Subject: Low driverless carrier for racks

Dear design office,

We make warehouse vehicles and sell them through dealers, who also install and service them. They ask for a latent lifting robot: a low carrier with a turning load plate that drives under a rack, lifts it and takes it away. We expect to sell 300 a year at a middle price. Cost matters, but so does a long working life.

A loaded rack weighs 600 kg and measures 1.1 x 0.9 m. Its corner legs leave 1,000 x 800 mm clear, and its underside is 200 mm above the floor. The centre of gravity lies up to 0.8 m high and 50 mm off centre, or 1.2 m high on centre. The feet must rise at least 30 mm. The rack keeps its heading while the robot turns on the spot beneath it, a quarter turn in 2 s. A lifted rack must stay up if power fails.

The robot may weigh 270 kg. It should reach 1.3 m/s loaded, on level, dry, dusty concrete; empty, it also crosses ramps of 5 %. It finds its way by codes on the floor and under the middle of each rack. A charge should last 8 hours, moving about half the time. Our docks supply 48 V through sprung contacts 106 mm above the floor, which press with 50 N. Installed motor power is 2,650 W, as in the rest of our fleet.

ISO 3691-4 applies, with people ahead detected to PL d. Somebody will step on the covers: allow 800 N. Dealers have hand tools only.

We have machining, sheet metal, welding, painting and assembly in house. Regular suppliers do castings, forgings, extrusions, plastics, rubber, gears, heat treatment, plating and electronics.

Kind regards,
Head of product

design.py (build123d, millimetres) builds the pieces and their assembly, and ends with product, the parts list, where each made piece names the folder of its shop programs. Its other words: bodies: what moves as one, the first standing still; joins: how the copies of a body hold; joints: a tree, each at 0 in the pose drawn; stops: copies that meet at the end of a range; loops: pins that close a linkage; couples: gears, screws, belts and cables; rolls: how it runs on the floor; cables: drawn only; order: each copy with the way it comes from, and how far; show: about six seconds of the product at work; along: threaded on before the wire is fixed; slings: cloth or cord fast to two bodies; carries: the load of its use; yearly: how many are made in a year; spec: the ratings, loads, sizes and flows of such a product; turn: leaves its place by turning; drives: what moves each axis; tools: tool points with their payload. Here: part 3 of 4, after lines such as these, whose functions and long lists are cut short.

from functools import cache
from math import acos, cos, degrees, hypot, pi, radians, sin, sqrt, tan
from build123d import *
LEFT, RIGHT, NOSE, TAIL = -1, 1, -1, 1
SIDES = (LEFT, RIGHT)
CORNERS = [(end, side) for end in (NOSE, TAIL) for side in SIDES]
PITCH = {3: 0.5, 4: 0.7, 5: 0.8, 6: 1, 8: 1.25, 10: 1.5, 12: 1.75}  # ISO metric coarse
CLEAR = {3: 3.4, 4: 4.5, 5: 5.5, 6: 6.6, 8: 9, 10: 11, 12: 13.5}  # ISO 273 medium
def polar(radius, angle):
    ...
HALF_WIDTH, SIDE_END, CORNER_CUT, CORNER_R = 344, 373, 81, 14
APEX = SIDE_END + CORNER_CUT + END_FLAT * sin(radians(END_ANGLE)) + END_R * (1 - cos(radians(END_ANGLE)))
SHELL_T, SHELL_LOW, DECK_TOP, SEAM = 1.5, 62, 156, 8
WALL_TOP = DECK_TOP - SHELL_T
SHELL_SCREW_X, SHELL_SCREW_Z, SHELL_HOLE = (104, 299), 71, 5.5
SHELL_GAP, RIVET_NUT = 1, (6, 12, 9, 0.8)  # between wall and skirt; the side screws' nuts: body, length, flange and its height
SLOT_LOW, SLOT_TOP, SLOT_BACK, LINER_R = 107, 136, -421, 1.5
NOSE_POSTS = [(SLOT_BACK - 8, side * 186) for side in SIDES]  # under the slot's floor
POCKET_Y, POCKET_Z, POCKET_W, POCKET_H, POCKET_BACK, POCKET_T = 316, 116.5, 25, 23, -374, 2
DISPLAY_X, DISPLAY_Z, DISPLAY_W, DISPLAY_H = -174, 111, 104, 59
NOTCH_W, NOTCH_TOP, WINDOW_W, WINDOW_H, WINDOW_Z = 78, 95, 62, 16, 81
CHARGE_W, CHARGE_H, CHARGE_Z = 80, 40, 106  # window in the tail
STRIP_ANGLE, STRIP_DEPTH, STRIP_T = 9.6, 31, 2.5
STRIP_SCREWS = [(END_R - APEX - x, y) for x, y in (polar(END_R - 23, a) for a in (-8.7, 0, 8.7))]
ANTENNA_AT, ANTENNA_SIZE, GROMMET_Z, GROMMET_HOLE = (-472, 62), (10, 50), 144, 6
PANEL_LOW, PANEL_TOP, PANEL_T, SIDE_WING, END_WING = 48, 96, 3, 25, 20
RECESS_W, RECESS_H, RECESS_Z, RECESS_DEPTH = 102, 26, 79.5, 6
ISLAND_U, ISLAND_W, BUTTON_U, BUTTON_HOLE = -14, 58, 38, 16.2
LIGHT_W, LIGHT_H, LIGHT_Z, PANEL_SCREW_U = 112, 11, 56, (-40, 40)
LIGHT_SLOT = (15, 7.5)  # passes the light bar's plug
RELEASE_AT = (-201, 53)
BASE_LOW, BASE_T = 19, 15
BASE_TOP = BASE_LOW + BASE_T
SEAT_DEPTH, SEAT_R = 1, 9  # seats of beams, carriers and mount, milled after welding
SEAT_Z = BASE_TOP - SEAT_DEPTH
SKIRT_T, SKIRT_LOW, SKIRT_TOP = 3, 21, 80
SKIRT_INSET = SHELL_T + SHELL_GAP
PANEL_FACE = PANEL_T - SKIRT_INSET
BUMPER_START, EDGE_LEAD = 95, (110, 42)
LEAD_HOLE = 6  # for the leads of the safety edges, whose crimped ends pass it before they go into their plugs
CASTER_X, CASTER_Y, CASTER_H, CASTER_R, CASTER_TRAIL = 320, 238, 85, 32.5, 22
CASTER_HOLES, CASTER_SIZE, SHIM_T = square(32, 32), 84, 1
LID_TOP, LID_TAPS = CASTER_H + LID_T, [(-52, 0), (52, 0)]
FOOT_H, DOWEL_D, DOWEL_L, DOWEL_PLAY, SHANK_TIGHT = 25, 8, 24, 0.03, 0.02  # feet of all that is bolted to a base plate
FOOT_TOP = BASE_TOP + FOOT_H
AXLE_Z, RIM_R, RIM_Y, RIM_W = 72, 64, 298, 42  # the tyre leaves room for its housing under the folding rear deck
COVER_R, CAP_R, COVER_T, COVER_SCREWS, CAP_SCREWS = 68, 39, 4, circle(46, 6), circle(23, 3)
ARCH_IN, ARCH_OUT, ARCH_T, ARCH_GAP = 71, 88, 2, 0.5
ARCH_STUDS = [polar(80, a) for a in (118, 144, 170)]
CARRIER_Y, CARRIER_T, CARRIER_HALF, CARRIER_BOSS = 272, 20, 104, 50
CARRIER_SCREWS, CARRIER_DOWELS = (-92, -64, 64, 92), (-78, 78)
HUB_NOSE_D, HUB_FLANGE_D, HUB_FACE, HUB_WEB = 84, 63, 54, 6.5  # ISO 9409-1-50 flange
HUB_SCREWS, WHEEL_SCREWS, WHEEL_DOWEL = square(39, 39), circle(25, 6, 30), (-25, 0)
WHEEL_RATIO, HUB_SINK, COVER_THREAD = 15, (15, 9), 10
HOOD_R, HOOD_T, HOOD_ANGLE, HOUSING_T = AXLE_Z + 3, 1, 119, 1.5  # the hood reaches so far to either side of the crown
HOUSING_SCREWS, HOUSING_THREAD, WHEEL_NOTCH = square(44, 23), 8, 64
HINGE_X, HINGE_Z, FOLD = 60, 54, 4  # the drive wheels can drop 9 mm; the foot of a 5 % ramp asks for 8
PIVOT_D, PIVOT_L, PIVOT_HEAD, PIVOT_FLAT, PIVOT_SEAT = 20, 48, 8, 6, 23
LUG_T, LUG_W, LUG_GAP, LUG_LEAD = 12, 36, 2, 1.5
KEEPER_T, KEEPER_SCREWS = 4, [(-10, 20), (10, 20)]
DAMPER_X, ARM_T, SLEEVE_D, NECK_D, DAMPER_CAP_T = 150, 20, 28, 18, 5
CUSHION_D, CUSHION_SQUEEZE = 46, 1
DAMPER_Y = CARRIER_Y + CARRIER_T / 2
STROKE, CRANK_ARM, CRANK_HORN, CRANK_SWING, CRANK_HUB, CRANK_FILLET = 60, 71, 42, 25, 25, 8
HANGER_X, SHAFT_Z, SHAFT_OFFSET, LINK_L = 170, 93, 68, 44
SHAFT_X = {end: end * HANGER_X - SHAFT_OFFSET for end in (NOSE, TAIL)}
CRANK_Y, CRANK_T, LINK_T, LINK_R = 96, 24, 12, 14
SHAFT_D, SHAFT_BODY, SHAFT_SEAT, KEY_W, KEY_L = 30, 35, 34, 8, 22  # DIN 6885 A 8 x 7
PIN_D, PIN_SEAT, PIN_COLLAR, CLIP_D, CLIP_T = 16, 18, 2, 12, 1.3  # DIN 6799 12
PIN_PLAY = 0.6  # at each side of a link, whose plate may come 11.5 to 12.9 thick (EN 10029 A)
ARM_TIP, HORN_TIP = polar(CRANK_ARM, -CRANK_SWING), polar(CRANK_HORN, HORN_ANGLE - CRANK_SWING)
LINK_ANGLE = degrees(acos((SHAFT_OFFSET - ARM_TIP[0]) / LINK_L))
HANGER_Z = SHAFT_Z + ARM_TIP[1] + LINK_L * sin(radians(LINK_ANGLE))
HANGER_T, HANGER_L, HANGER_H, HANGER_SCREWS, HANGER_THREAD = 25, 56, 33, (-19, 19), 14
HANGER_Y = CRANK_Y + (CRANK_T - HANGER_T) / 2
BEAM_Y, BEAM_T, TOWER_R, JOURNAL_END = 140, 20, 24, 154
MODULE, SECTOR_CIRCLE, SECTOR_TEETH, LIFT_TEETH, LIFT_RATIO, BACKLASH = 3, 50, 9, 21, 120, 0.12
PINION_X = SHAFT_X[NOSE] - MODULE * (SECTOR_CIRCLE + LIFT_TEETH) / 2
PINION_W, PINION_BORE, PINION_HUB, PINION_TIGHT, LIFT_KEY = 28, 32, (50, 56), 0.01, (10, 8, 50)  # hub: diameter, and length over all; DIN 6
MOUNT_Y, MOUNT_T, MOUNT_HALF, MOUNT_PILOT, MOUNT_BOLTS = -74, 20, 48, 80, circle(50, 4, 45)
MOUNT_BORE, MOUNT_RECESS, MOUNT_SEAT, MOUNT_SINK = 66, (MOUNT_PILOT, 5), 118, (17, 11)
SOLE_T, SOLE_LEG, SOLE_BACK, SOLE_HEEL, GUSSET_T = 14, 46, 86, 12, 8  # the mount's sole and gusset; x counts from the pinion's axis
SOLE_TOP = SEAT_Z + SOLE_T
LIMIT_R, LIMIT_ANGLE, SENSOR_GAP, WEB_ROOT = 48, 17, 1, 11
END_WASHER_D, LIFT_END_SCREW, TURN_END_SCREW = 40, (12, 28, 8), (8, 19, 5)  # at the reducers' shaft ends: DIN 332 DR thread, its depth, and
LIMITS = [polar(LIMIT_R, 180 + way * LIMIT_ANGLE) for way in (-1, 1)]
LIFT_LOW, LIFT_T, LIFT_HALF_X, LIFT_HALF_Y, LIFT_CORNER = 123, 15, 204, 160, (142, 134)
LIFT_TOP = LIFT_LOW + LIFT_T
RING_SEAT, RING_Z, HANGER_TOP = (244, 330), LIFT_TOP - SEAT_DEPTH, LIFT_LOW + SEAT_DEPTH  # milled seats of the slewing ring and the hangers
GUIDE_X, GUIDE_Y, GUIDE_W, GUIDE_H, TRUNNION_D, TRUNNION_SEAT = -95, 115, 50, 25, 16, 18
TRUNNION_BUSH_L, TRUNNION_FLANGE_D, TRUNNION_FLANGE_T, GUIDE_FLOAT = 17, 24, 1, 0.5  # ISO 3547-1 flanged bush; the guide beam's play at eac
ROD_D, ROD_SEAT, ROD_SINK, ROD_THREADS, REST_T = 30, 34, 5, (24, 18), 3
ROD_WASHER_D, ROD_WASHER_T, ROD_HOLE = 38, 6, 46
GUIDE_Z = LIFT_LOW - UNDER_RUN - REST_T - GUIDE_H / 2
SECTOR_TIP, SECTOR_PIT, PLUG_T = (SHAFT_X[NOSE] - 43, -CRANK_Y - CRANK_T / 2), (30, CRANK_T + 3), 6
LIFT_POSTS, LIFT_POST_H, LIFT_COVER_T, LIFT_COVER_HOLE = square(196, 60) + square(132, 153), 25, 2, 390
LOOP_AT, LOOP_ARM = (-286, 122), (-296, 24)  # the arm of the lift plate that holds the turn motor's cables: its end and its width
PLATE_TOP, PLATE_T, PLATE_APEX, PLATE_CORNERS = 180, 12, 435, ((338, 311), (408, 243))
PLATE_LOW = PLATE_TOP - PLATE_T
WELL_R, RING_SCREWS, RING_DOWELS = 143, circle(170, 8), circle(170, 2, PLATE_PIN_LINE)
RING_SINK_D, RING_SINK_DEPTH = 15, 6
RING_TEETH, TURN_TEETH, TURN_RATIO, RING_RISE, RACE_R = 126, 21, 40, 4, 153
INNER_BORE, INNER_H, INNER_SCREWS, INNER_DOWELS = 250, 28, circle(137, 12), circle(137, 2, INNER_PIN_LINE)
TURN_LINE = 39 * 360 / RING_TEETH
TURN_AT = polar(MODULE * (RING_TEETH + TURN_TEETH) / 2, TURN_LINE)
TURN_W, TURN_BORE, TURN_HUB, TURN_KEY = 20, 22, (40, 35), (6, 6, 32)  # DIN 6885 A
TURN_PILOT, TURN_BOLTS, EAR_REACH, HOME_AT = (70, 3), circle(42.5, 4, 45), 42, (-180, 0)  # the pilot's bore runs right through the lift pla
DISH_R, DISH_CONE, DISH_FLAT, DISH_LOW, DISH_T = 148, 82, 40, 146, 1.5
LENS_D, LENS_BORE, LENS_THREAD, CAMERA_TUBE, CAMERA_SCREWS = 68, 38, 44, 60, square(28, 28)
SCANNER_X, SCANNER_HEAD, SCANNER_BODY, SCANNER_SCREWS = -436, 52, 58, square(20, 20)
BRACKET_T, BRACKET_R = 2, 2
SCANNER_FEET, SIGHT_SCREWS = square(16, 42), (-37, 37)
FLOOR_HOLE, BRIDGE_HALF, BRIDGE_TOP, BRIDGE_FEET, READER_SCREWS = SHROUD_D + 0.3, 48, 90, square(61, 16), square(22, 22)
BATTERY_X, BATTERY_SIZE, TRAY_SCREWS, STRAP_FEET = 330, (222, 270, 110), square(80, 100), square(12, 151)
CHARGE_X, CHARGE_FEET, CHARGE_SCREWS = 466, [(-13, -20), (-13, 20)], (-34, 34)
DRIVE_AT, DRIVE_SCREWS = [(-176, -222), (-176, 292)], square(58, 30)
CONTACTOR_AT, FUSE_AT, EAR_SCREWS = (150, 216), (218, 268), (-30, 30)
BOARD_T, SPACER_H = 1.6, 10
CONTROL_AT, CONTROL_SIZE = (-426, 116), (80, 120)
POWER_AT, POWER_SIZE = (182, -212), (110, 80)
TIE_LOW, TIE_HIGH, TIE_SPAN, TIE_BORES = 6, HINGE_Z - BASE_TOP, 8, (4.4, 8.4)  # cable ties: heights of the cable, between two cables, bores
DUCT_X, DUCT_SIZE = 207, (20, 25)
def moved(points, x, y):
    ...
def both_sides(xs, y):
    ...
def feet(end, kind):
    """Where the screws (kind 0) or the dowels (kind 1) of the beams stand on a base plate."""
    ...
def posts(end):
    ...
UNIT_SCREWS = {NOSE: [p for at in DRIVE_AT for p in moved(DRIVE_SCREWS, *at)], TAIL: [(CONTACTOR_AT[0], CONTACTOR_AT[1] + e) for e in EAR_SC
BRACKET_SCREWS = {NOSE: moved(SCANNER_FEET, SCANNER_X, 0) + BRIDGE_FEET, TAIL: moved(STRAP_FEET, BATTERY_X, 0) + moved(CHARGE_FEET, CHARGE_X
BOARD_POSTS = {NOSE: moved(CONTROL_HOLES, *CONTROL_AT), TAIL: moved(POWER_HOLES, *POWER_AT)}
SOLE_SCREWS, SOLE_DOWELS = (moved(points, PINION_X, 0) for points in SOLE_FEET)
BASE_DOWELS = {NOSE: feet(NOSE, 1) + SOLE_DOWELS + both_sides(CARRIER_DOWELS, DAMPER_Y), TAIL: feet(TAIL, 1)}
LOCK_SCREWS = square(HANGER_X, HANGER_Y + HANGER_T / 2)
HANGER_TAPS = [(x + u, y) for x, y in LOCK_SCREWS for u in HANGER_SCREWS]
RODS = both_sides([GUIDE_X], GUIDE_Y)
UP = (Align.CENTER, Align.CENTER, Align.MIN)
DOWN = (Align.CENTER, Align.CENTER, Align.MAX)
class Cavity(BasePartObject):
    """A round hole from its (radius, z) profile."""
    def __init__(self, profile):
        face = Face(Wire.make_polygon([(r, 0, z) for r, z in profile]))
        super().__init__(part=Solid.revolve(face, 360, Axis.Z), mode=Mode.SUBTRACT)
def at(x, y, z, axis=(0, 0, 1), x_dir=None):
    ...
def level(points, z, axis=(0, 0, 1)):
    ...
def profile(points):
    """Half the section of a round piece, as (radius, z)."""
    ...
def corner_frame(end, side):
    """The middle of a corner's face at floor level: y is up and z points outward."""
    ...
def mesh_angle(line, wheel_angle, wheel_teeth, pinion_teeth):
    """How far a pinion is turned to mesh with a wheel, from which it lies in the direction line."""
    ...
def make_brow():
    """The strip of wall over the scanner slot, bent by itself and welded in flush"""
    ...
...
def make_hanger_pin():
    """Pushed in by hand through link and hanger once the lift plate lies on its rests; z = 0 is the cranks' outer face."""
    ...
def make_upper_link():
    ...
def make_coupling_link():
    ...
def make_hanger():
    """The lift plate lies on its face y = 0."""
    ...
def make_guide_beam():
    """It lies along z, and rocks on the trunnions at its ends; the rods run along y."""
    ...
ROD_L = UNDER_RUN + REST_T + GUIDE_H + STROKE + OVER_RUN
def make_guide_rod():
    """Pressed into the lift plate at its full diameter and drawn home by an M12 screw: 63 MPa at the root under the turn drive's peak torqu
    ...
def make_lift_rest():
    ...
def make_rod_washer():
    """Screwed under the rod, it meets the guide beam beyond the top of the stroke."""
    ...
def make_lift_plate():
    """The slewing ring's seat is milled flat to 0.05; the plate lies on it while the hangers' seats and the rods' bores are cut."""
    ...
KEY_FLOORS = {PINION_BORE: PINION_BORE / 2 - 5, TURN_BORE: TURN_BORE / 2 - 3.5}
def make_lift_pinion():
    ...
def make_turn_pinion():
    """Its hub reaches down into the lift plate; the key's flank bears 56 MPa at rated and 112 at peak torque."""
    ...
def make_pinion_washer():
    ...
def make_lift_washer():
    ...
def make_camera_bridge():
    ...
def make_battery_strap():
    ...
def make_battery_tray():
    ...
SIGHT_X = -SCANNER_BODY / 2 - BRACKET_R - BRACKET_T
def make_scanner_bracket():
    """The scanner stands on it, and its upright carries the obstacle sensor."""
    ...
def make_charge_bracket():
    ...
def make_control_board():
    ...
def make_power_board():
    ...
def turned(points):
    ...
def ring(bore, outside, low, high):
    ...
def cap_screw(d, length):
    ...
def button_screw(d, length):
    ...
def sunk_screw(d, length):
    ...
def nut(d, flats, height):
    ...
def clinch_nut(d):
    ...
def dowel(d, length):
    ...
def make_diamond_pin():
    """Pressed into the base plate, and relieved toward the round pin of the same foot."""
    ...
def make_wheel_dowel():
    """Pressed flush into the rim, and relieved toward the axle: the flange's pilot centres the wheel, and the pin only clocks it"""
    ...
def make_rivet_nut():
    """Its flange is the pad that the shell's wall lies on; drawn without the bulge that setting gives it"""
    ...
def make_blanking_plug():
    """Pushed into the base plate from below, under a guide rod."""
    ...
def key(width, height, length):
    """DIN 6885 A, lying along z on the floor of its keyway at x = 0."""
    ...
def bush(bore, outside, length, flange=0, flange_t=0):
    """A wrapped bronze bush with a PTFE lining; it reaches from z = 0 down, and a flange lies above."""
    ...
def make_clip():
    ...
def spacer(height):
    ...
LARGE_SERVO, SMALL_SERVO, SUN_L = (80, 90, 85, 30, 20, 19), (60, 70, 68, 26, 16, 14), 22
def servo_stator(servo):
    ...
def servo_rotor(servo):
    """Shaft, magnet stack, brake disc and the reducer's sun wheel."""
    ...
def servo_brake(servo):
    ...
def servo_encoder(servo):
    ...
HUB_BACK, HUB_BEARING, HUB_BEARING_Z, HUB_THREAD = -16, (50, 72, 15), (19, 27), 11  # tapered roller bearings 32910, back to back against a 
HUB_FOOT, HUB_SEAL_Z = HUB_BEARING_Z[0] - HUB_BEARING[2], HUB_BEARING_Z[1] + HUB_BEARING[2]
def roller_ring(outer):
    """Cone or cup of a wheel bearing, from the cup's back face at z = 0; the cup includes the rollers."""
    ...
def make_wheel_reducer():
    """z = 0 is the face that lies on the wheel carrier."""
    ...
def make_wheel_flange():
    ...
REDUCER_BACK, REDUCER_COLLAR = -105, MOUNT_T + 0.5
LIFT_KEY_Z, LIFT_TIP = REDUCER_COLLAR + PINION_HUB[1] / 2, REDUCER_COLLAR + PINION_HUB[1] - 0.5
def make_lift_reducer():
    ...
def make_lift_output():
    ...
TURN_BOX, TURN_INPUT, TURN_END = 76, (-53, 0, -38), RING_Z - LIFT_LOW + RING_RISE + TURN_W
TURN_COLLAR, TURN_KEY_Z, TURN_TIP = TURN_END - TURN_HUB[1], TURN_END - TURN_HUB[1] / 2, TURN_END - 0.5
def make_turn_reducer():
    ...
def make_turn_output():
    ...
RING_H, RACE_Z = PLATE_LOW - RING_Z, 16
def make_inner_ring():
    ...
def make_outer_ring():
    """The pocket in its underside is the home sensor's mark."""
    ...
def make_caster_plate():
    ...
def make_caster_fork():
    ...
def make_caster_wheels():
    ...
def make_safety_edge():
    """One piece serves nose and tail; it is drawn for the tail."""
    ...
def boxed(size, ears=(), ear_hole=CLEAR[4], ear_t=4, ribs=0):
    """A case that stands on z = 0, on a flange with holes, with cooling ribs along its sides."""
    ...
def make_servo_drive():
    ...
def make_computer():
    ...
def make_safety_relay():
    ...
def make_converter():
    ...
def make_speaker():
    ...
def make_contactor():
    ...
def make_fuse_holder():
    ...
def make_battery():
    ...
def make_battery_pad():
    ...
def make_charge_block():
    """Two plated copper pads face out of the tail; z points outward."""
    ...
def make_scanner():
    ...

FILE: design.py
def make_obstacle_sensor():
    with BuildPart() as sensor:
        add(boxed((WINDOW_W + 4, WINDOW_H + 4, 15.5), [(y, 0) for y in SIGHT_SCREWS], CLEAR[3], 3))
        with BuildSketch(Plane.XY.offset(15.5)):
            SlotOverall(WINDOW_W - 12, 7)
        extrude(amount=-1, mode=Mode.SUBTRACT)
    return sensor.part


def make_floor_camera():
    """Hangs from z = 0 and looks down through its ring light."""
    with BuildPart() as camera:
        Box(60, 60, 26, align=DOWN)
        revolve(profile([(0, -26), (44, -26), (44, -34), (18, -34), (16, -30), (10, -30), (10, -36), (0, -37)]), Axis.Z)
        with Locations(READER_SCREWS):
            Hole(4 / 2, 10)
    return camera.part


def make_rack_camera():
    top = DISH_LOW - LIFT_LOW
    with BuildPart() as camera:
        Box(70, 70, 22, align=DOWN)
        Cylinder(CAMERA_TUBE / 2, top, align=UP)
        Cavity([(0, top), (LENS_THREAD / 2, top), (LENS_THREAD / 2, top - 12), (14, top - 12), (8, top - 9), (0, top - 8)])
        with Locations(CAMERA_SCREWS):
            Hole(4 / 2, 10)
    return camera.part


def make_display():
    with BuildPart() as display:
        Box(DISPLAY_W, DISPLAY_H, 1, align=UP)
        Box(DISPLAY_W - 8, DISPLAY_H - 8, 18, align=DOWN)
    return display.part


def make_stop_button():
    """IEC 60947-5-5, 16 mm bush."""
    return turned([(0, -30), (7, -30), (7, -12), (8, -12), (8, 0), (9.5, 0), (9.5, 2), (6, 2), (6, 3.5), (11, 3.5), (11, 7), (9.5, 8.8), (5, 10), (0, 10.3)])


def make_push_button():
    return turned([(0, -30), (7, -30), (7, -12), (8, -12), (8, 0), (9.5, 0), (9.5, 2.5), (7, 2.5), (7, 3.5), (0, 3.5)])


def make_release_button():
    return turned([(0, -20), (5, -20), (5, -10), (6, -10), (6, 0), (7, 0), (7, 0.8), (6, 1.5), (4.5, 1.5), (4.5, 1), (0, 1)])


def make_light_bar():
    """Its socket lies in the panel's slot."""
    with BuildPart() as bar:
        with BuildSketch():
            RectangleRounded(LIGHT_W, LIGHT_H, 1)
        extrude(amount=2.5)
        Box(LIGHT_SLOT[0] - 3, LIGHT_SLOT[1] - 1.5, 8, align=DOWN)
    return bar.part


def make_grommet():
    r, lip = GROMMET_HOLE / 2, GROMMET_HOLE / 2 + 0.8
    with BuildPart() as grommet:
        revolve(profile([(1.2, -1.5), (r, -1.5), (lip, 0), (r, 0), (r, SHELL_T), (lip, SHELL_T), (lip, SHELL_T + 1), (1.2, SHELL_T + 1)]), Axis.Z)
    return grommet.part


def make_lead_bush():
    """Pushed into the skirt from inside; it is a little larger than its hole."""
    r = LEAD_HOLE / 2 + 0.1
    return sleeve([(r - 0.3, -SKIRT_T), (r, 0.5 - SKIRT_T), (r, 0), (r + 1.4, 0), (r + 1.4, 1)], 3.8)


@cache
def cable_tie(rise, bore, span=0):
    """A tie on its adhesive foot, round a cable along x, or round two that lie span apart; its strap and lock are one band"""
    with BuildPart() as tie:
        Box(12, span + 11, 1.5, align=UP)
        Box(4, 4, rise, align=UP)
        for size, mode in ((bore + 2.4, Mode.ADD), (bore, Mode.SUBTRACT)):
            with BuildSketch(Plane.YZ):
                with Locations((0, rise)):
                    SlotCenterToCenter(span, size) if span else Circle(size / 2)
            extrude(amount=2, both=True, mode=mode)
    return tie.part


def make_cable_duct():
    """It bridges the rear beams, behind the lift."""
    with BuildPart() as duct:
        Box(DUCT_SIZE[0], 2 * BEAM_OUT, DUCT_SIZE[1], align=UP)
        with Locations((0, 0, 1)):
            Box(DUCT_SIZE[0] - 2, 2 * BEAM_OUT, DUCT_SIZE[1] - 2, align=UP, mode=Mode.SUBTRACT)
    return duct.part


def make_antenna():
    with BuildPart() as antenna:
        Box(*ANTENNA_SIZE, 1.2, align=DOWN)
    return antenna.part


def make_corner_sensor():
    return turned([(0, -14), (3, -14), (3, 0), (4, 0), (4, 1.5), (0, 2)])


SENSOR_L = 40


def make_inductive_sensor():
    """M8 barrel; its face is at z = 0."""
    return turned([(0, -SENSOR_L), (4, -SENSOR_L), (4, 0), (0, 0)])


# ---------------------------------------------------------------- places

def upright(x, y, z, angle=0):
    """A flat piece in the robot's xz plane, turned by angle; its thickness runs from y toward -y."""
    c, s = polar(1, angle)
    return at(x, y, z, (0, -1, 0), (c, 0, s))


def lane(side, inner, thickness):
    """Where an upright piece starts that lies from inner outward on that side."""
    return inner + thickness if side == RIGHT else -inner


def outward(side, x, y, z):
    """z points outward on that side and y up."""
    return at(x, side * y, z, (0, side, 0), (-side, 0, 0))


def on(frame, points, z, flip=False):
    return [frame * at(x, y, z, (0, 0, -1 if flip else 1)) for x, y in points]


def flipped(z=0):
    return at(0, 0, z, (0, 0, -1))


def placed(piece, places):
    return [place * piece for place in places]


def shaft_frame(end):
    return upright(SHAFT_X[end], 0, SHAFT_Z, -CRANK_SWING)


def arm_point(end):
    return SHAFT_X[end] + ARM_TIP[0], SHAFT_Z + ARM_TIP[1]

def horn_point(end):
    return SHAFT_X[end] + HORN_TIP[0], SHAFT_Z + HORN_TIP[1]


HUBS = [outward(side, 0, CARRIER_Y, AXLE_Z) for side in SIDES]
RIMS = [outward(side, 0, RIM_Y, AXLE_Z) for side in SIDES]
ARCHES = [upright(0, lane(side, HALF_WIDTH + ARCH_GAP, ARCH_T), AXLE_Z) for side in SIDES]
STUDS = [outward(side, x, HALF_WIDTH + ARCH_GAP + ARCH_T, AXLE_Z + z) * flipped() for side in SIDES for x, z in ARCH_STUDS]
CASTERS = [Pos(end * CASTER_X, side * CASTER_Y) for end, side in CORNERS]
LIDS = [place * Pos(0, 0, LID_TOP) for place in CASTERS]
LUG_BACKS = (BEAM_Y - LUG_GAP - LUG_T, BEAM_OUT + LUG_GAP + LUG_T)
PIVOTS = [outward(side, HINGE_X, LUG_BACKS[1], HINGE_Z) for side in SIDES]
LUGS = [place for side, pivot in zip(SIDES, PIVOTS) for place in (outward(side, HINGE_X, LUG_BACKS[0], HINGE_Z), pivot * Rot(0, 180, 0))]
DOWELS = level(BASE_DOWELS[NOSE] + BASE_DOWELS[TAIL], SEAT_Z - DOWEL_L / 2)
WHEEL_BEARINGS = [place for hub in HUBS for place in (hub * flipped(HUB_BEARING_Z[0]), hub * Pos(0, 0, HUB_BEARING_Z[1]))]
DAMPERS = [Pos(DAMPER_X, side * DAMPER_Y) for side in SIDES]
ARM_PINS = [outward(side, arm_point(end)[0], CRANK_OUT, arm_point(end)[1]) for end, side in CORNERS]
HANGER_PINS = [outward(side, end * HANGER_X, CRANK_OUT, HANGER_Z) for end, side in CORNERS]
HORN_PINS = [outward(side, horn_point(end)[0], CRANK_Y, horn_point(end)[1]) * flipped() for end, side in CORNERS]
LINK_PINS = ARM_PINS + HORN_PINS
LINK_Y, COUPLER_Y = CRANK_OUT + PIN_COLLAR + PIN_PLAY, CRANK_Y - PIN_COLLAR - PIN_PLAY - LINK_T
LIFT_DRIVE = upright(PINION_X, MOUNT_Y, SHAFT_Z)
LIFT_SHAFT = LIFT_DRIVE * Rot(0, 0, mesh_angle(180, -CRANK_SWING, SECTOR_CIRCLE, LIFT_TEETH))
TURN_DRIVE = Pos(*TURN_AT, LIFT_LOW)
TURN_SHAFT = TURN_DRIVE * Rot(0, 0, mesh_angle(TURN_LINE, 0, RING_TEETH, TURN_TEETH))
TURN_WASHER, LIFT_WASHER = TURN_SHAFT * Pos(0, 0, TURN_END), LIFT_SHAFT * Pos(0, 0, REDUCER_COLLAR + PINION_HUB[1])
ROD_ENDS = level(RODS, LIFT_LOW - ROD_L, (0, 0, -1))
LIFT_COVER_Z = LIFT_TOP + LIFT_POST_H
WHEEL_MOTORS = [hub * Pos(0, 0, HUB_BACK) * Rot(0, 0, turn) for hub, turn in zip(HUBS, (0, 90))]  # the right one's sockets face the tail, clear of the turn drive
LIFT_MOTOR = LIFT_DRIVE * Pos(0, 0, REDUCER_BACK)
TURN_MOTOR = TURN_DRIVE * at(*TURN_INPUT, (1, 0, 0))
PANELS = [corner_frame(end, side) for end, side in CORNERS]
BUTTONS = [panel * Pos(end * side * BUTTON_U, RECESS_Z, PANEL_FACE - RECESS_DEPTH) for panel, (end, side) in zip(PANELS, CORNERS)]
POCKETS = [at(POCKET_BACK, side * POCKET_Y, POCKET_Z, (-1, 0, 0), (0, side, 0)) for side in SIDES]
RELEASE = outward(LEFT, RELEASE_AT[0], HALF_WIDTH - SKIRT_INSET, RELEASE_AT[1])
SCANNER = Pos(SCANNER_X, 0, BASE_TOP)
SIGHT = at(SCANNER_X + SIGHT_X, 0, WINDOW_Z, (-1, 0, 0))
CHARGE = at(CHARGE_X, 0, CHARGE_Z, (1, 0, 0))
LIMIT_SENSORS = [outward(LEFT, SHAFT_X[NOSE] + x, CRANK_OUT + SENSOR_GAP, SHAFT_Z + z) * flipped() for x, z in LIMITS]
HOME_SENSOR = Pos(*HOME_AT, RING_Z + RING_RISE - SENSOR_GAP)
BOARD_Z = BASE_TOP + SPACER_H
ARM_TOP = FOOT_TOP + ARM_T
SKIRT_IN = HALF_WIDTH - SKIRT_INSET - SKIRT_T
SHELL_SCREWS = [outward(side, end * x, HALF_WIDTH, SHELL_SCREW_Z) for end, side in CORNERS for x in SHELL_SCREW_X]
LEAD_BUSHES = [at(end * EDGE_LEAD[0], -SKIRT_IN, EDGE_LEAD[1], (0, 1, 0)) for end in (NOSE, TAIL)]
TRUNK_Y, CAMERA_LEAD_Y, CAMERA_LOOP, HOME_LOOP = 54, 30, (0, -60), (HOME_AT[0], -24)
POWER_TIES, CARRIER_TIES, DUCT_TIE = both_sides([106], 204), both_sides([30], DAMPER_Y), (DUCT_X, -110)
CARRIER_TOP, DUCT_TOP = AXLE_Z + CARRIER_BOSS + 2, FOOT_TOP + DUCT_SIZE[1]


def stuck(copy, points, z, angle=0, up=1):
    return [(copy, at(x, y, z, (0, 0, up)) * Rot(0, 0, angle)) for x, y in points]


# Cable ties: the copy that each foot sticks to, and its place
TIES = {
    "High tie": stuck("Lift plate-1", [HOME_LOOP], LIFT_LOW, 90, -1),
    "Low tie": stuck("Lift plate-1", [CAMERA_LOOP], LIFT_LOW, 0, -1) + stuck("Front base-1", [CAMERA_LOOP], BASE_TOP) + stuck("Front base-1", [HOME_LOOP], BASE_TOP, 90),
    "High double tie": stuck("Front base-1", [(HINGE_X, TRUNK_Y)], BASE_TOP) + stuck("Front base-1", [LOOP_AT], BASE_TOP, 90),
    "Low double tie": [
        *stuck("Front base-1", [(x, TRUNK_Y) for x in (-40, -150, -260)] + [(x, CAMERA_LEAD_Y) for x in (-150, -260)], BASE_TOP), *stuck("Lift plate-1", [LOOP_AT], LIFT_TOP, 90),
        *stuck("Wheel carrier-1", CARRIER_TIES[:1], CARRIER_TOP), *stuck("Wheel carrier-2", CARRIER_TIES[1:], CARRIER_TOP),
        *stuck("Rear base-1", [(112, TRUNK_Y)], BASE_TOP), *stuck("Rear base-1", POWER_TIES, BASE_TOP, 90), *stuck("Cable duct-1", [DUCT_TIE], DUCT_TOP, 90)],
}

if __name__ == "__main__":
    assembly = Compound(children=[
        Pos(0, 0, BASE_LOW) * make_front_base(),  # Front base-1
        Pos(0, 0, BASE_LOW) * make_rear_base(),  # Rear base-1
        Pos(*SECTOR_TIP, BASE_LOW) * make_base_plug(),  # Base plug-1
        Pos(0, 0, BASE_LOW) * make_camera_shroud(),  # Camera shroud-1
        Location() * make_front_skirt(),  # Front skirt-1
        Location() * make_rear_skirt(),  # Rear skirt-1
        *placed(make_caster_pot(), [c * Pos(0, 0, BASE_TOP) for c in CASTERS]),  # Caster pot
        *placed(make_pot_lid(), [c * Pos(0, 0, CASTER_H) for c in CASTERS]),  # Pot lid
        *placed(make_hinge_lug(), LUGS),  # Hinge lug
        *placed(make_caster_shim(), [c * Pos(0, 0, CASTER_H - SHIM_T) for c in CASTERS]),  # Caster shim
        *placed(make_caster_plate(), CASTERS),  # Caster plate
        *placed(make_caster_fork(), CASTERS),  # Caster fork
        *placed(make_caster_wheels(), [c * upright(CASTER_TRAIL, 0, CASTER_R) for c in CASTERS]),  # Caster wheels
        *placed(sunk_screw(8, 16), [p for lid in LIDS for p in on(lid, CASTER_HOLES, 0)]),  # Caster screw
        *placed(dowel(DOWEL_D, DOWEL_L), DOWELS[::2]),  # Base dowel
        *placed(make_diamond_pin(), DOWELS[1::2]),  # Diamond pin

        upright(0, lane(LEFT, BEAM_Y, BEAM_T), 0) * make_left_beam(),  # Left beam-1
        upright(0, lane(RIGHT, BEAM_Y, BEAM_T), 0) * make_right_beam(),  # Right beam-1
        *placed(make_rear_beam(), [upright(0, lane(s, BEAM_Y, BEAM_T), 0) for s in SIDES]),  # Rear beam
        *placed(cap_screw(10, 40), level(feet(NOSE, 0) + feet(TAIL, 0) + both_sides(CARRIER_SCREWS[:2], DAMPER_Y), FOOT_TOP)),  # Foot screw
        *placed(bush(PIVOT_D, PIVOT_SEAT, 10, 30, 1.5), [p for s in SIDES for p in (outward(s, HINGE_X, BEAM_OUT, HINGE_Z), outward(s, HINGE_X, BEAM_Y, HINGE_Z) * flipped())]),  # Hinge bush
        *placed(make_pivot_pin(), PIVOTS),  # Pivot pin
        *placed(make_pin_keeper(), PIVOTS),  # Pin keeper
        *placed(button_screw(5, 12), [p for pivot in PIVOTS for p in on(pivot, KEEPER_SCREWS, KEEPER_T)]),  # Keeper screw
        *placed(make_damper_arm(), [DAMPERS[0] * flipped(ARM_TOP), DAMPERS[1] * Pos(0, 0, FOOT_TOP)]),  # Damper arm
        *placed(cap_screw(10, 60), level(both_sides(CARRIER_SCREWS[2:], DAMPER_Y), ARM_TOP)),  # Arm screw
        *placed(make_damper_post(), [d * Pos(0, 0, BASE_TOP) for d in DAMPERS]),  # Damper post
        *placed(make_cushion(), [d * Pos(0, 0, z) for z in (BASE_TOP, ARM_TOP - CUSHION_SQUEEZE) for d in DAMPERS]),  # Cushion
        *placed(make_damper_cap(), [d * Pos(0, 0, ARM_TOP + FOOT_H) for d in DAMPERS]),  # Damper cap
        *placed(cap_screw(10, 90), [d * Pos(0, 0, ARM_TOP + FOOT_H + DAMPER_CAP_T) for d in DAMPERS]),  # Damper screw

        *placed(make_wheel_carrier(), HUBS),  # Wheel carrier
        *placed(make_wheel_reducer(), HUBS),  # Wheel reducer
        *placed(make_wheel_flange(), HUBS),  # Wheel reducer output
        *placed(roller_ring(True), WHEEL_BEARINGS),  # Wheel bearing outer ring
        *placed(roller_ring(False), WHEEL_BEARINGS),  # Wheel bearing inner ring
        *placed(ring(HUB_FLANGE_D, HUB_BEARING[1], 0, 6), [h * Pos(0, 0, HUB_SEAL_Z) for h in HUBS]),  # Wheel lip seal
        *placed(servo_stator(LARGE_SERVO), WHEEL_MOTORS),  # Wheel motor stator
        *placed(servo_rotor(LARGE_SERVO), WHEEL_MOTORS),  # Wheel motor rotor
        *placed(servo_brake(LARGE_SERVO), WHEEL_MOTORS),  # Wheel motor brake
        *placed(servo_encoder(LARGE_SERVO), WHEEL_MOTORS),  # Wheel motor encoder
        *placed(cap_screw(8, 25), [p for h in HUBS for p in on(h, HUB_SCREWS, CARRIER_T - HUB_SINK[1])]),  # Hub screw
        *placed(make_housing_wall(), [h * Pos(0, 0, CARRIER_T) for h in HUBS]),  # Housing wall
        *placed(make_wheel_hood(), [h * Pos(0, 0, CARRIER_T + HOUSING_T) for h in HUBS]),  # Wheel hood
        *placed(button_screw(4, 8), [p for h in HUBS for p in on(h, HOUSING_SCREWS, CARRIER_T + HOUSING_T)]),  # Housing screw
        *placed(make_wheel_rim(), RIMS),  # Wheel rim
        *placed(make_tyre(), RIMS),  # Tyre
        *placed(make_wheel_dowel(), [p for r in RIMS for p in on(r, [WHEEL_DOWEL], RIM_FACE + HUB_WEB, True)]),  # Wheel dowel
        *placed(cap_screw(6, 16), [p for r in RIMS for p in on(r, WHEEL_SCREWS, RIM_FACE + HUB_WEB)]),  # Wheel screw
        *placed(make_hub_cap(), [r * Pos(0, 0, RIM_W) for r in RIMS]),  # Hub cap
        *placed(make_wheel_cover(), [r * Pos(0, 0, RIM_W) for r in RIMS]),  # Wheel cover
        *placed(sunk_screw(4, 12), [p for r in RIMS for p in on(r, COVER_SCREWS, RIM_W + COVER_T)]),  # Cover screw
        *placed(sunk_screw(3, 16), [p for r in RIMS for p in on(r, CAP_SCREWS, RIM_W + COVER_T)]),  # Hub cap screw

        *placed(make_lift_shaft(), [shaft_frame(e) for e in (NOSE, TAIL)]),  # Lift shaft
        *placed(key(KEY_W, 7, KEY_L), [shaft_frame(e) * Pos(KEY_FLOOR, 0, -s * (CRANK_Y + CRANK_T / 2)) for e, s in CORNERS]),  # Crank key
        shaft_frame(NOSE) * Pos(0, 0, CRANK_Y) * make_sector_crank(),  # Sector crank-1
        *placed(make_crank(), [shaft_frame(e) * Pos(0, 0, -lane(s, CRANK_Y, CRANK_T)) for e, s in CORNERS[1:]]),  # Crank
        *placed(make_shaft_spacer(), [outward(s, SHAFT_X[e], CRANK_OUT, SHAFT_Z) for e, s in CORNERS]),  # Shaft spacer
        *placed(bush(SHAFT_D, SHAFT_SEAT, 14, 42, 2), [outward(s, SHAFT_X[e], BEAM_Y, SHAFT_Z) * flipped() for e, s in CORNERS]),  # Shaft bush
        *placed(make_link_pin(), LINK_PINS),  # Link pin
        *placed(bush(PIN_D, PIN_SEAT, LINK_T), [p * Pos(0, 0, PIN_GROOVE - PIN_PLAY) for p in ARM_PINS + HANGER_PINS + HORN_PINS]),  # Link bush
        *placed(make_clip(), [p * Pos(0, 0, PIN_GROOVE) for p in LINK_PINS]),  # Link clip
        *placed(make_upper_link(), [upright(arm_point(e)[0], lane(s, LINK_Y, LINK_T), arm_point(e)[1], LINK_ANGLE) for e, s in CORNERS]),  # Upper link
        *placed(make_coupling_link(), [upright(horn_point(NOSE)[0], lane(s, COUPLER_Y, LINK_T), horn_point(NOSE)[1]) for s in SIDES]),  # Coupling link
        *placed(make_hanger(), [upright(e * HANGER_X, lane(s, HANGER_Y, HANGER_T), HANGER_TOP) for e, s in CORNERS]),  # Hanger
        *placed(sunk_screw(8, 25), level(HANGER_TAPS, LIFT_TOP)),  # Hanger screw
        *placed(make_hanger_pin(), HANGER_PINS),  # Hanger pin
        *placed(cap_screw(6, 25), level(LOCK_SCREWS, LIFT_TOP)),  # Lock screw
        LIFT_DRIVE * Pos(0, 0, -SEAT_DEPTH) * make_drive_mount(),  # Drive mount-1
        Pos(PINION_X, 0, SEAT_Z) * make_mount_sole(),  # Mount sole-1
        at(PINION_X + SOLE_BACK - GUSSET_T, SOLE_HEEL - GUSSET_L, SOLE_TOP, (1, 0, 0)) * make_mount_gusset(),  # Mount gusset-1
        *placed(cap_screw(10, 25), level(SOLE_SCREWS, SOLE_TOP)),  # Sole screw
        LIFT_DRIVE * make_lift_reducer(),  # Lift reducer-1
        LIFT_SHAFT * make_lift_output(),  # Lift reducer output-1
        LIFT_MOTOR * servo_stator(LARGE_SERVO),  # Lift motor stator-1
        LIFT_MOTOR * servo_rotor(LARGE_SERVO),  # Lift motor rotor-1
        LIFT_MOTOR * servo_brake(LARGE_SERVO),  # Lift motor brake-1
        LIFT_MOTOR * servo_encoder(LARGE_SERVO),  # Lift motor encoder-1
        *placed(cap_screw(10, 25), on(LIFT_DRIVE, MOUNT_BOLTS, MOUNT_T - SEAT_DEPTH - MOUNT_SINK[1])),  # Mount screw
        LIFT_SHAFT * Pos(KEY_FLOORS[PINION_BORE], 0, LIFT_KEY_Z) * key(*LIFT_KEY),  # Lift key-1
        LIFT_SHAFT * Pos(0, 0, REDUCER_COLLAR) * make_lift_pinion(),  # Lift pinion-1
        LIFT_WASHER * make_lift_washer(),  # Lift washer-1
        LIFT_WASHER * Pos(0, 0, LIFT_END_SCREW[2]) * sunk_screw(LIFT_END_SCREW[0], 30),  # Lift screw-1
        *placed(make_inductive_sensor(), LIMIT_SENSORS),  # Limit sensor
        *placed(nut(8, 13, 4), [p * Pos(0, 0, CRANK_OUT + SENSOR_GAP - BEAM_Y) for p in LIMIT_SENSORS] + [Pos(*HOME_AT, LIFT_LOW - 4)]),  # Sensor nut

        upright(GUIDE_X, 0, GUIDE_Z) * make_guide_beam(),  # Guide beam-1
        *placed(bush(TRUNNION_D, TRUNNION_SEAT, TRUNNION_BUSH_L - TRUNNION_FLANGE_T, TRUNNION_FLANGE_D, TRUNNION_FLANGE_T), [outward(s, GUIDE_X, BEAM_Y, GUIDE_Z) * flipped() for s in SIDES]),  # Trunnion bush
        *placed(bush(ROD_D, ROD_SEAT, GUIDE_H), level(RODS, GUIDE_Z + GUIDE_H / 2)),  # Guide bush
        *placed(make_lift_rest(), level(RODS, GUIDE_Z + GUIDE_H / 2)),  # Lift rest
        *placed(make_guide_rod(), level(RODS, LIFT_LOW)),  # Guide rod
        *placed(sunk_screw(12, 30), level(RODS, RING_Z)),  # Rod screw
        *placed(make_rod_washer(), ROD_ENDS),  # Rod washer
        *placed(sunk_screw(8, 20), [p * Pos(0, 0, ROD_WASHER_T) for p in ROD_ENDS]),  # Stop screw
        *placed(make_blanking_plug(), level(RODS, BASE_LOW)),  # Blanking plug
        Pos(0, 0, LIFT_LOW) * make_lift_plate(),  # Lift plate-1
        TURN_DRIVE * make_turn_reducer(),  # Turn reducer-1
        TURN_SHAFT * make_turn_output(),  # Turn reducer output-1
        TURN_MOTOR * servo_stator(SMALL_SERVO),  # Turn motor stator-1
        TURN_MOTOR * servo_rotor(SMALL_SERVO),  # Turn motor rotor-1
        TURN_MOTOR * servo_brake(SMALL_SERVO),  # Turn motor brake-1
        TURN_MOTOR * servo_encoder(SMALL_SERVO),  # Turn motor encoder-1
        *placed(sunk_screw(6, 25), on(TURN_DRIVE, TURN_BOLTS, LIFT_T)),  # Turn drive screw
        TURN_SHAFT * Pos(KEY_FLOORS[TURN_BORE], 0, TURN_KEY_Z) * key(*TURN_KEY),  # Turn key-1
        TURN_SHAFT * flipped(TURN_END) * make_turn_pinion(),  # Turn pinion-1
        TURN_WASHER * make_pinion_washer(),  # Pinion washer-1
        TURN_WASHER * Pos(0, 0, TURN_END_SCREW[2]) * sunk_screw(TURN_END_SCREW[0], 20),  # Pinion screw-1
        Pos(0, 0, RING_Z) * make_inner_ring(),  # Slewing ring inner-1
        Pos(0, 0, RING_Z) * make_outer_ring(),  # Slewing ring outer-1
        *placed(dowel(6, 16), level(INNER_DOWELS, RING_Z - 8)),  # Ring dowel
        *placed(cap_screw(8, 30), level(INNER_SCREWS, RING_Z + INNER_H - 9)),  # Ring screw
        HOME_SENSOR * make_inductive_sensor(),  # Home sensor-1
        Pos(0, 0, LIFT_LOW) * make_rack_camera(),  # Rack camera-1
        *placed(cap_screw(4, 20), level(CAMERA_SCREWS, LIFT_TOP)),  # Rack camera screw
        Pos(0, 0, DISH_LOW) * make_camera_dish(),  # Camera dish-1
        Pos(0, 0, DISH_LOW + DISH_T) * make_lens_ring(),  # Lens ring-1
        *placed(spacer(LIFT_POST_H), level(LIFT_POSTS, LIFT_TOP)),  # Cover spacer
        Pos(0, 0, LIFT_COVER_Z) * make_lift_cover(),  # Lift cover-1
        *placed(sunk_screw(3, 8), level(LIFT_POSTS, LIFT_COVER_Z + LIFT_COVER_T)),  # Lift cover screw
        Pos(0, 0, DECK_TOP) * make_front_bellows(),  # Front bellows-1
        Pos(0, 0, DECK_TOP) * make_rear_bellows(),  # Rear bellows-1
        Pos(0, 0, PLATE_LOW) * make_load_plate(),  # Load plate-1
        *placed(dowel(5, 16), level(RING_DOWELS, PLATE_LOW - 8)),  # Plate dowel
        *placed(button_screw(8, 20), level(RING_SCREWS, PLATE_TOP - RING_SINK_DEPTH)),  # Plate screw

        SCANNER * make_scanner_bracket(),  # Scanner bracket-1
        SCANNER * Pos(0, 0, BRACKET_T) * make_scanner(),  # Laser scanner-1
        *placed(sunk_screw(3, 8), on(SCANNER, SCANNER_SCREWS, 0, True)),  # Scanner screw
        SIGHT * make_obstacle_sensor(),  # Obstacle sensor-1
        *placed(cap_screw(3, 8), on(SIGHT, [(y, 0) for y in SIGHT_SCREWS], 3)),  # Obstacle sensor screw
        *placed(clinch_nut(3), on(SIGHT, [(y, 0) for y in SIGHT_SCREWS], -BRACKET_T, True) + level(STRIP_SCREWS, WALL_TOP, (0, 0, -1))),  # Small clinch nut
        Pos(0, 0, BASE_TOP) * make_camera_bridge(),  # Camera bridge-1
        Pos(0, 0, BRIDGE_TOP - BRACKET_T) * make_floor_camera(),  # Floor camera-1
        *placed(cap_screw(4, 8), level(READER_SCREWS, BRIDGE_TOP)),  # Floor camera screw
        Pos(BATTERY_X, 0, BASE_TOP) * make_battery_tray(),  # Battery tray-1
        Pos(BATTERY_X, 0, BASE_TOP + BRACKET_T) * make_battery(),  # Battery-1
        *placed(make_battery_pad(), [at(BATTERY_X + end * BATTERY_SIZE[0] / 2, 0, BASE_TOP + 13, (end, 0, 0)) for end in (NOSE, TAIL)] + [at(BATTERY_X, side * BATTERY_SIZE[1] / 2, BASE_TOP + 60, (0, side, 0)) for side in SIDES]),  # Battery pad
        Pos(BATTERY_X, 0, BASE_TOP) * Rot(0, 0, 90) * make_battery_strap(),  # Battery strap-1
        *placed(sunk_screw(3, 8), level(moved(TRAY_SCREWS, BATTERY_X, 0), BASE_TOP + BRACKET_T)),  # Tray screw
        Pos(CHARGE_X, 0, BASE_TOP) * make_charge_bracket(),  # Charge bracket-1
        CHARGE * make_charge_block(),  # Charging contacts-1
        *placed(cap_screw(4, 8), on(CHARGE, [(y, 0) for y in CHARGE_SCREWS], 4)),  # Contact screw
        *placed(cap_screw(5, 12), level(BRACKET_SCREWS[NOSE] + BRACKET_SCREWS[TAIL], BASE_TOP + BRACKET_T)),  # Bracket screw
        *placed(make_servo_drive(), level(DRIVE_AT, BASE_TOP)),  # Servo drive
        Pos(*CONTACTOR_AT, BASE_TOP) * Rot(0, 0, 90) * make_contactor(),  # Main contactor-1
        Pos(*FUSE_AT, BASE_TOP) * Rot(0, 0, 90) * make_fuse_holder(),  # Main fuse-1
        LIDS[0] * make_computer(),  # Navigation computer-1
        LIDS[1] * make_safety_relay(),  # Safety relay-1
        LIDS[2] * make_converter(),  # Converter-1
        LIDS[3] * make_speaker(),  # Speaker-1
        *placed(cap_screw(4, 12), level(UNIT_SCREWS[NOSE] + UNIT_SCREWS[TAIL], BASE_TOP + 4) + [p for lid in LIDS for p in on(lid, LID_TAPS, 4)]),  # Unit screw
        *placed(spacer(SPACER_H), level(BOARD_POSTS[NOSE] + BOARD_POSTS[TAIL], BASE_TOP)),  # Board spacer
        Pos(*CONTROL_AT, BOARD_Z) * make_control_board(),  # Control board-1

        Pos(*POWER_AT, BOARD_Z) * make_power_board(),  # Power board-1
        *placed(cap_screw(3, 6), level(BOARD_POSTS[NOSE] + BOARD_POSTS[TAIL], BOARD_Z + BOARD_T)),  # Board screw
        RELEASE * make_release_button(),  # Brake release button-1
        RELEASE * flipped(-SKIRT_T) * nut(12, 14, 3),  # Release nut-1
        *placed(make_lead_bush(), LEAD_BUSHES),  # Lead bush
        Pos(DUCT_X, 0, FOOT_TOP) * make_cable_duct(),  # Cable duct-1
        *placed(cable_tie(TIE_HIGH, TIE_BORES[0]), [p for _, p in TIES["High tie"]]),  # High tie
        *placed(cable_tie(TIE_LOW, TIE_BORES[0]), [p for _, p in TIES["Low tie"]]),  # Low tie
        *placed(cable_tie(TIE_HIGH, TIE_BORES[1], TIE_SPAN), [p for _, p in TIES["High double tie"]]),  # High double tie
        *placed(cable_tie(TIE_LOW, TIE_BORES[1], TIE_SPAN), [p for _, p in TIES["Low double tie"]]),  # Low double tie

        *placed(make_safety_edge(), [Rot(0, 0, 180), Location()]),  # Safety edge
        *placed(make_deck_post(), level(posts(NOSE) + posts(TAIL), BASE_TOP)),  # Deck post
        *placed(make_nose_post(), level(NOSE_POSTS, BASE_TOP)),  # Nose post
        Location() * make_front_wall(),  # Front wall-1
        Location() * make_brow(),  # Brow-1
        Location() * make_rear_wall(),  # Rear wall-1
        Pos(0, 0, WALL_TOP) * make_front_deck(),  # Front deck-1
        Pos(0, 0, WALL_TOP) * make_rear_deck(),  # Rear deck-1
        Location() * make_slot_liner(),  # Slot liner-1
        Pos(0, 0, SLOT_TOP) * make_slot_roof(),  # Slot roof-1
        *placed(button_screw(4, 12), SHELL_SCREWS),  # Shell screw
        *placed(make_rivet_nut(), [p * Pos(0, 0, -SKIRT_INSET) for p in SHELL_SCREWS]),  # Rivet nut
        *placed(clinch_nut(4), on(CHARGE, [(y, 0) for y in CHARGE_SCREWS], -BRACKET_T, True)),  # Clinch nut
        *placed(button_screw(4, 8), level(posts(NOSE) + posts(TAIL), DECK_TOP)),  # Deck screw
        *placed(make_wheel_arch(), ARCHES),  # Wheel arch
        *placed(turned([(0, 0), (1.5, 0), (1.5, 8), (0, 8)]), STUDS),  # Arch stud
        *placed(ring(3.2, 7, 0, ARCH_GAP), [p * Pos(0, 0, ARCH_T) for p in STUDS]),  # Arch washer
        *placed(nut(3, 5.5, 2.4), [p * Pos(0, 0, ARCH_T + ARCH_GAP + SHELL_T) for p in STUDS]),  # Arch nut
        Pos(-APEX, 0, DECK_TOP) * Rot(0, 0, 180) * make_nose_strip(),  # Nose strip-1
        *placed(sunk_screw(3, 6), level(STRIP_SCREWS, DECK_TOP + STRIP_T)),  # Strip screw
        Pos(*ANTENNA_AT, DECK_TOP) * make_antenna(),  # Antenna-1
        at(SLOT_BACK, ANTENNA_AT[1], GROMMET_Z, (1, 0, 0)) * make_grommet(),  # Grommet-1
        outward(LEFT, DISPLAY_X, HALF_WIDTH, DISPLAY_Z) * make_display(),  # Display-1
        *placed(make_sensor_pocket(), POCKETS),  # Sensor pocket
        *placed(make_corner_sensor(), POCKETS),  # Corner sensor
        *placed(make_corner_panel(), [PANELS[0], PANELS[3]]),  # Corner panel
        *placed(make_mirrored_panel(), PANELS[1:3]),  # Mirrored panel
        *placed(sunk_screw(3, 6), [p * Pos(u, LIGHT_Z, PANEL_FACE) for p in PANELS for u in PANEL_SCREW_U]),  # Panel screw
        *placed(make_light_bar(), [p * Pos(0, LIGHT_Z, PANEL_FACE) for p in PANELS]),  # Light bar
        *placed(make_stop_button(), [BUTTONS[0], BUTTONS[3]]),  # Stop button
        *placed(make_push_button(), BUTTONS[1:3]),  # Push button
        *placed(nut(16, 19, 3), [b * flipped(-PANEL_T) for b in BUTTONS]),  # Button nut
    ])


# ---------------------------------------------------------------- the product

def c(name, *numbers):
    """Copies by number; two numbers in a tuple are a run."""
    runs = [range(n[0], n[1] + 1) if isinstance(n, tuple) else [n] for n in numbers or [1]]
    return [f"{name}-{k}" for run in runs for k in run]


def each(number, *names):
    return [f"{name}-{number}" for name in names]


def made(material, finish, *names, **more):
    return {name: {"folder": name.lower().replace(" ", "_"), "material": material, "finish": finish, **more} for name in names}


def standard(size, *names, **more):
    return {name: {"bought": size, **more} for name in names}


def bought(what, material, finish, grams, **more):
    return {"bought": what, "material": material, "finish": finish, "grams": grams, **more}


def taps(d, points, start, end, pitch=None, male=False):
    return [{"male": male, "d": d, "pitch": pitch or PITCH[d], "from": [x, y, start], "to": [x, y, end]} for x, y in points]


def servo_pieces(name, unit, grams):
    looks = (("steel", "black paint"), ("steel", "steel"), ("steel", "dark grey paint"), ("ABS", "black plastic"))
    return {f"{name} motor {part}": bought(unit, *look, g) for part, look, g in zip(("stator", "rotor", "brake", "encoder"), looks, grams)}


def put(copies, way=(0, 0, 1), travel=200):
    return {"put": copies, "from": list(way), "travel": travel}


def group(name, way, travel, *steps):
    return [{"group": name, "steps": list(steps)}, put([f"@{name}"], way, travel)]


def joined(kind, *pairs):
    return [[a, b, kind] for first, second in pairs for a, b in zip(first, second * len(first) if len(second) == 1 else second)]


def ties_on(*copies):
    return [f"{name}-{k}" for name, places in TIES.items() for k, (copy, _) in enumerate(places, 1) if copy in copies]


def hinge(name, on, where, axis, **more):
    return {"name": name, "type": "hinge", "on": on, "moves": name, "at": list(where), "axis": list(axis), **more}


ORANGE, DARK, BLACK = "#f47a2a paint", "#3c3d3f paint", "#2b2c2e paint"
DARK_PLASTIC, ZINC, BLACKENED = "#3c3d3f plastic", "zinc steel", "blackened steel"
S235, S355, DC01, C45, CASE_STEEL, FREE_STEEL = "mild steel S235", "structural steel S355", "steel DC01", "steel C45", "case-hardening steel 16MnCr5", "free-cutting steel 11SMnPb30"
WHEEL_UNIT = "AGV wheel drive: 48 V 750 W servo motor with 24 V 3.2 N m holding brake and 17-bit encoder with SIL 2 sin/cos tracks, planetary reducer 15:1 on two tapered roller bearings 32910, 600 kg"
LIFT_UNIT = "geared servo motor 48 V 750 W with 24 V 3.2 N m brake and 17-bit encoder, planetary reducer 120:1, 260 N m, 416 N m peak, shaft 32 k6 with M12 end thread, on tapered rollers for 9 kN, 14 kN peak"
TURN_UNIT = "geared servo motor 48 V 400 W with 24 V brake and 17-bit encoder, right-angle reducer 40:1, 60 N m, 96 N m peak, shaft 22 k6 with M8 end thread"
CASTER_UNIT = "twin-wheel swivel castor, 65 mm polyurethane, 300 kg"
RING_UNIT = "four-point ball slewing ring bearing 250 x 384 x 31, sealed, 126 teeth module 3"
SENSOR = dict(bought("inductive proximity sensor M8 x 40, range 2 mm, 24 V PNP", "stainless steel 304", "stainless steel", 20), threads=taps(8, [(0, 0)], 0, -SENSOR_L, 1, True))
BUTTON_THREAD = taps(16, [(0, 0)], 0, -12, 1, True)

PIECES = {
    **made(S235, DARK, "Front base", "Rear base", "Front skirt", "Rear skirt", "Caster pot", "Pot lid", "Hinge lug", "Base plug", "Camera shroud"),
    **made(S355, ZINC, "Left beam", "Right beam", "Rear beam", "Wheel carrier", "Drive mount", "Mount sole", "Mount gusset", "Damper arm", "Upper link", "Coupling link", "Guide beam", "Lift plate", "Rod washer"),
    **made(S235, ZINC, "Pin keeper", "Pinion washer", "Lift washer"),
    **made(FREE_STEEL, ZINC, "Damper post", "Damper cap", "Shaft spacer", "Deck post", "Nose post"),
    **made(CASE_STEEL, BLACKENED, "Pivot pin", "Link pin", "Hanger pin", "Lift pinion", "Turn pinion"),
    **made("alloy steel 42CrMo4", BLACKENED, "Lift shaft", "Sector crank", "Crank", "Hanger"),
    **made(C45, "steel", "Guide rod"),
    **made(C45, BLACKENED, "Wheel rim"),
    **made("TPU", "black rubber", "Tyre"),
    **made("rubber NR", "black rubber", "Lift rest"),
    **made("foam", "#d9c9a0 rubber", "Cushion"),
    **made(DC01, ORANGE, "Front wall", "Brow", "Rear wall", "Front deck", "Rear deck", "Slot liner", "Slot roof"),
    **made(DC01, BLACK, "Lift cover", "Housing wall", "Wheel hood"),
    **made("galvanised steel DX51D", ZINC, "Caster shim"),
    **made(DC01, ZINC, "Scanner bracket", "Camera bridge", "Battery tray", "Battery strap", "Charge bracket"),
    **made("aluminium 6061-T6", "#48494c paint", "Load plate"),
    **made("aluminium 6061-T6", DARK, "Hub cap", "Lens ring"),
    **made("aluminium 5052-H32", DARK, "Wheel cover", "Wheel arch", "Camera dish"),
    **made("ABS", DARK_PLASTIC, "Corner panel", "Mirrored panel", "Nose strip"),
    **made("ABS", "#f47a2a plastic", "Sensor pocket"),
    **made("FR4", "green", "Control board", "Power board"),

    "Caster plate": bought(CASTER_UNIT, "steel", ZINC, 560, threads=taps(8, CASTER_HOLES, CASTER_H - SHIM_T, CASTER_H - 8)),
    "Caster fork": bought(CASTER_UNIT, "steel", ZINC, 420),
    "Caster wheels": bought(CASTER_UNIT, "TPU", "#b5402a plastic", 620),
    **servo_pieces("Wheel", WHEEL_UNIT, (1750, 750, 650, 120)),
    "Wheel reducer": bought(WHEEL_UNIT, "steel", BLACKENED, 1700, threads=taps(8, HUB_SCREWS, 0, HUB_BACK)),
    "Wheel reducer output": bought(WHEEL_UNIT, "steel", "steel", 1150, threads=taps(6, WHEEL_SCREWS, HUB_FACE, HUB_FACE - HUB_THREAD)),
    "Wheel bearing outer ring": bought(WHEEL_UNIT, "steel", "steel", 110),
    "Wheel bearing inner ring": bought(WHEEL_UNIT, "steel", "steel", 80),
    "Wheel lip seal": bought(WHEEL_UNIT, "rubber NBR", "black rubber", 10),
    **servo_pieces("Lift", LIFT_UNIT, (1750, 750, 650, 120)),
    "Lift reducer": bought(LIFT_UNIT, "steel", BLACKENED, 4700, threads=taps(10, MOUNT_BOLTS, 0, -20)),
    "Lift reducer output": bought(LIFT_UNIT, "steel", "steel", 2900, threads=taps(LIFT_END_SCREW[0], [(0, 0)], LIFT_TIP, LIFT_TIP - LIFT_END_SCREW[1])),
    **servo_pieces("Turn", TURN_UNIT, (900, 340, 330, 80)),
    "Turn reducer": bought(TURN_UNIT, "aluminium", "aluminium", 1500, threads=taps(6, TURN_BOLTS, 0, -14)),
    "Turn reducer output": bought(TURN_UNIT, "steel", "steel", 750, threads=taps(TURN_END_SCREW[0], [(0, 0)], TURN_TIP, TURN_TIP - TURN_END_SCREW[1])),
    "Slewing ring inner": bought(RING_UNIT, "steel", "steel", 5000),
    "Slewing ring outer": bought(RING_UNIT, "steel", BLACKENED, 7400, threads=taps(8, RING_SCREWS, RING_H, RING_H - 18)),
    "Hinge bush": bought("flanged PTFE-lined bronze bush 20 x 23 x 11.5", "bronze", "bronze", 13),
    "Trunnion bush": bought("flanged PTFE-lined bronze bush 16 x 18 x 17", "bronze", "bronze", 9),
    "Shaft bush": bought("flanged PTFE-lined bronze bush 30 x 34 x 16", "bronze", "bronze", 34),
    "Link bush": bought("PTFE-lined bronze bush 16 x 18 x 12", "bronze", "bronze", 5),
    "Guide bush": bought("PTFE-lined bronze bush 30 x 34 x 25", "bronze", "bronze", 40),
    "Crank key": bought("parallel key DIN 6885 A 8 x 7 x 22", "steel", "steel", 9),
    "Lift key": bought("parallel key DIN 6885 A 10 x 8 x 50", "steel", "steel", 30),
    "Turn key": bought("parallel key DIN 6885 A 6 x 6 x 32", "steel", "steel", 9),
    "Diamond pin": bought("hardened diamond locating pin 8 x 24, shank p6", "steel", "steel", 8),
    "Wheel dowel": bought("hardened diamond locating pin 6 x 12, shank p6, head 5.97", "steel", "steel", 2.1),
    "Rivet nut": bought("flat-head rivet nut M4 x 12, knurled, for a 6 mm hole in 3 mm sheet", "steel", ZINC, 1.6, threads=taps(4, [(0, 0)], RIVET_NUT[3], RIVET_NUT[3] - RIVET_NUT[1])),
    "Blanking plug": bought("push-in blanking plug for a 46 mm hole", "rubber EPDM", "black rubber", 5),
    "Front bellows": bought("folding bellows of PVC-coated polyester, 5 to 80 high, with hook-and-loop hems, front half", "fabric", "black fabric", 70),
    "Rear bellows": bought("folding bellows of PVC-coated polyester, 5 to 80 high, with hook-and-loop hems, rear half", "fabric", "black fabric", 60),

    "Battery": bought("lithium iron phosphate battery 48 V 24 Ah, 70 A, 120 A peak, with BMS protection, thermistor, hand-operated DC breaker, CAN, on-off input, and fused charge and auxiliary ports", "steel", "#27496d paint", 13500),
    "Battery pad": bought("self-adhesive rubber pad 40 x 14 x 2", "rubber EPDM", "black rubber", 1.3),
    "Charging contacts": bought("AGV charging contact plate, 2 poles, 60 V 40 A", "PA6-GF30 V0", "black plastic", 160),
    "Main fuse": bought("MIDI fuse 58 V 80 A in its holder", "PA6-GF30 V0", "black plastic", 60),
    "Main contactor": bought("two-pole DC contactor 60 V 100 A, coil 24 V 4 W, with precharge resistor and mirror contact", "PA6-GF30 V0", "black plastic", 250),
    "Servo drive": bought("two-axis servo drive 48 V, 2 x 20 A, 2 x 60 A peak, CANopen, two-channel STO with feedback contact, quick-stop input, and for each axis a brake output, a brake release input and a socket that passes the encoder's sin/cos tracks on", "aluminium", "blackened aluminium", 620),
    "Converter": bought("DC converter 48 V to 24 V, 200 W", "aluminium", "aluminium", 420),
    "Safety relay": bought("configurable safety relay 24 V 5 W, PL d, for stop buttons, safety edges and scanner, with speed and direction monitor for two sin/cos encoders, two feedback loops and pulse-tested outputs: one instant, three delayed, four for field sets", "PA6-GF30 V0", "#e8c51c plastic", 260),
    "Navigation computer": bought("fanless computer 24 V 15 W with Wi-Fi, Ethernet, CAN and 24 V inputs", "aluminium", "blackened aluminium", 480),
    "Speaker": bought("voice alarm speaker 24 V 5 W", "ABS", "black plastic", 110),
    "Laser scanner": bought("safety laser scanner 24 V 4 W, PL d, 270 degrees, with field outputs and inputs for four field sets", "PC", "black plastic", 280, threads=taps(3, SCANNER_SCREWS, 0, 8)),
    "Obstacle sensor": bought("time-of-flight obstacle sensor 24 V 2 W", "PC", "#232426 plastic", 40),
    "Corner sensor": bought("diffuse photoelectric sensor 6 mm, 24 V", "PC", "black plastic", 5),
    "Floor camera": bought("code reading camera with ring light, 24 V 5 W", "aluminium", "blackened aluminium", 260, threads=taps(4, READER_SCREWS, 0, -10)),
    "Rack camera": bought("code reading camera with light, 24 V 5 W", "aluminium", "black paint", 280, threads=taps(4, CAMERA_SCREWS, 0, -10) + taps(LENS_THREAD, [(0, 0)], DISH_LOW - LIFT_LOW, DISH_LOW - LIFT_LOW - 12, 1)),
    "Limit sensor": SENSOR,
    "Home sensor": SENSOR,
    "Display": bought("touch display 4.3 inch, 24 V 3 W, with bonding frame", "glass", "#0d0d0f plastic", 140),
    "Antenna": bought("adhesive Wi-Fi antenna 2.4 and 5 GHz", "FR4", "black plastic", 2),
    "Grommet": bought("grommet for a 6 mm hole in 1.5 mm sheet", "rubber EPDM", "black rubber", 0.2),
    "Lead bush": bought("push-in cable bush for a 6 mm hole", "rubber EPDM", "black rubber", 0.1),
    **{name: bought(f"cable tie on an adhesive foot, {size}", "PA6", "black plastic", 1) for name, size in
       (("High tie", "20 high"), ("Low tie", "flat"), ("High double tie", "wide, 20 high"), ("Low double tie", "wide, flat"))},
    "Cable duct": bought("self-adhesive wiring duct 20 x 25 x 320 with its lid", "PVC", "grey plastic", 40),
    "Light bar": bought("adhesive LED signal bar 24 V 1 W, with a keyed socket in its back", "PC", "#0d0d0f plastic", 5),
    "Safety edge": bought("self-adhesive safety edge EPDM 14.5 x 23, 8k2 end resistor, formed to the outline", "rubber EPDM", "#2f3032 rubber", 330),
    "Stop button": bought("emergency stop button 16 mm, 2 NC, 24 V 3 A, twist to release, with a keyed socket", "PA6", "#e0222c plastic", 16, threads=BUTTON_THREAD),
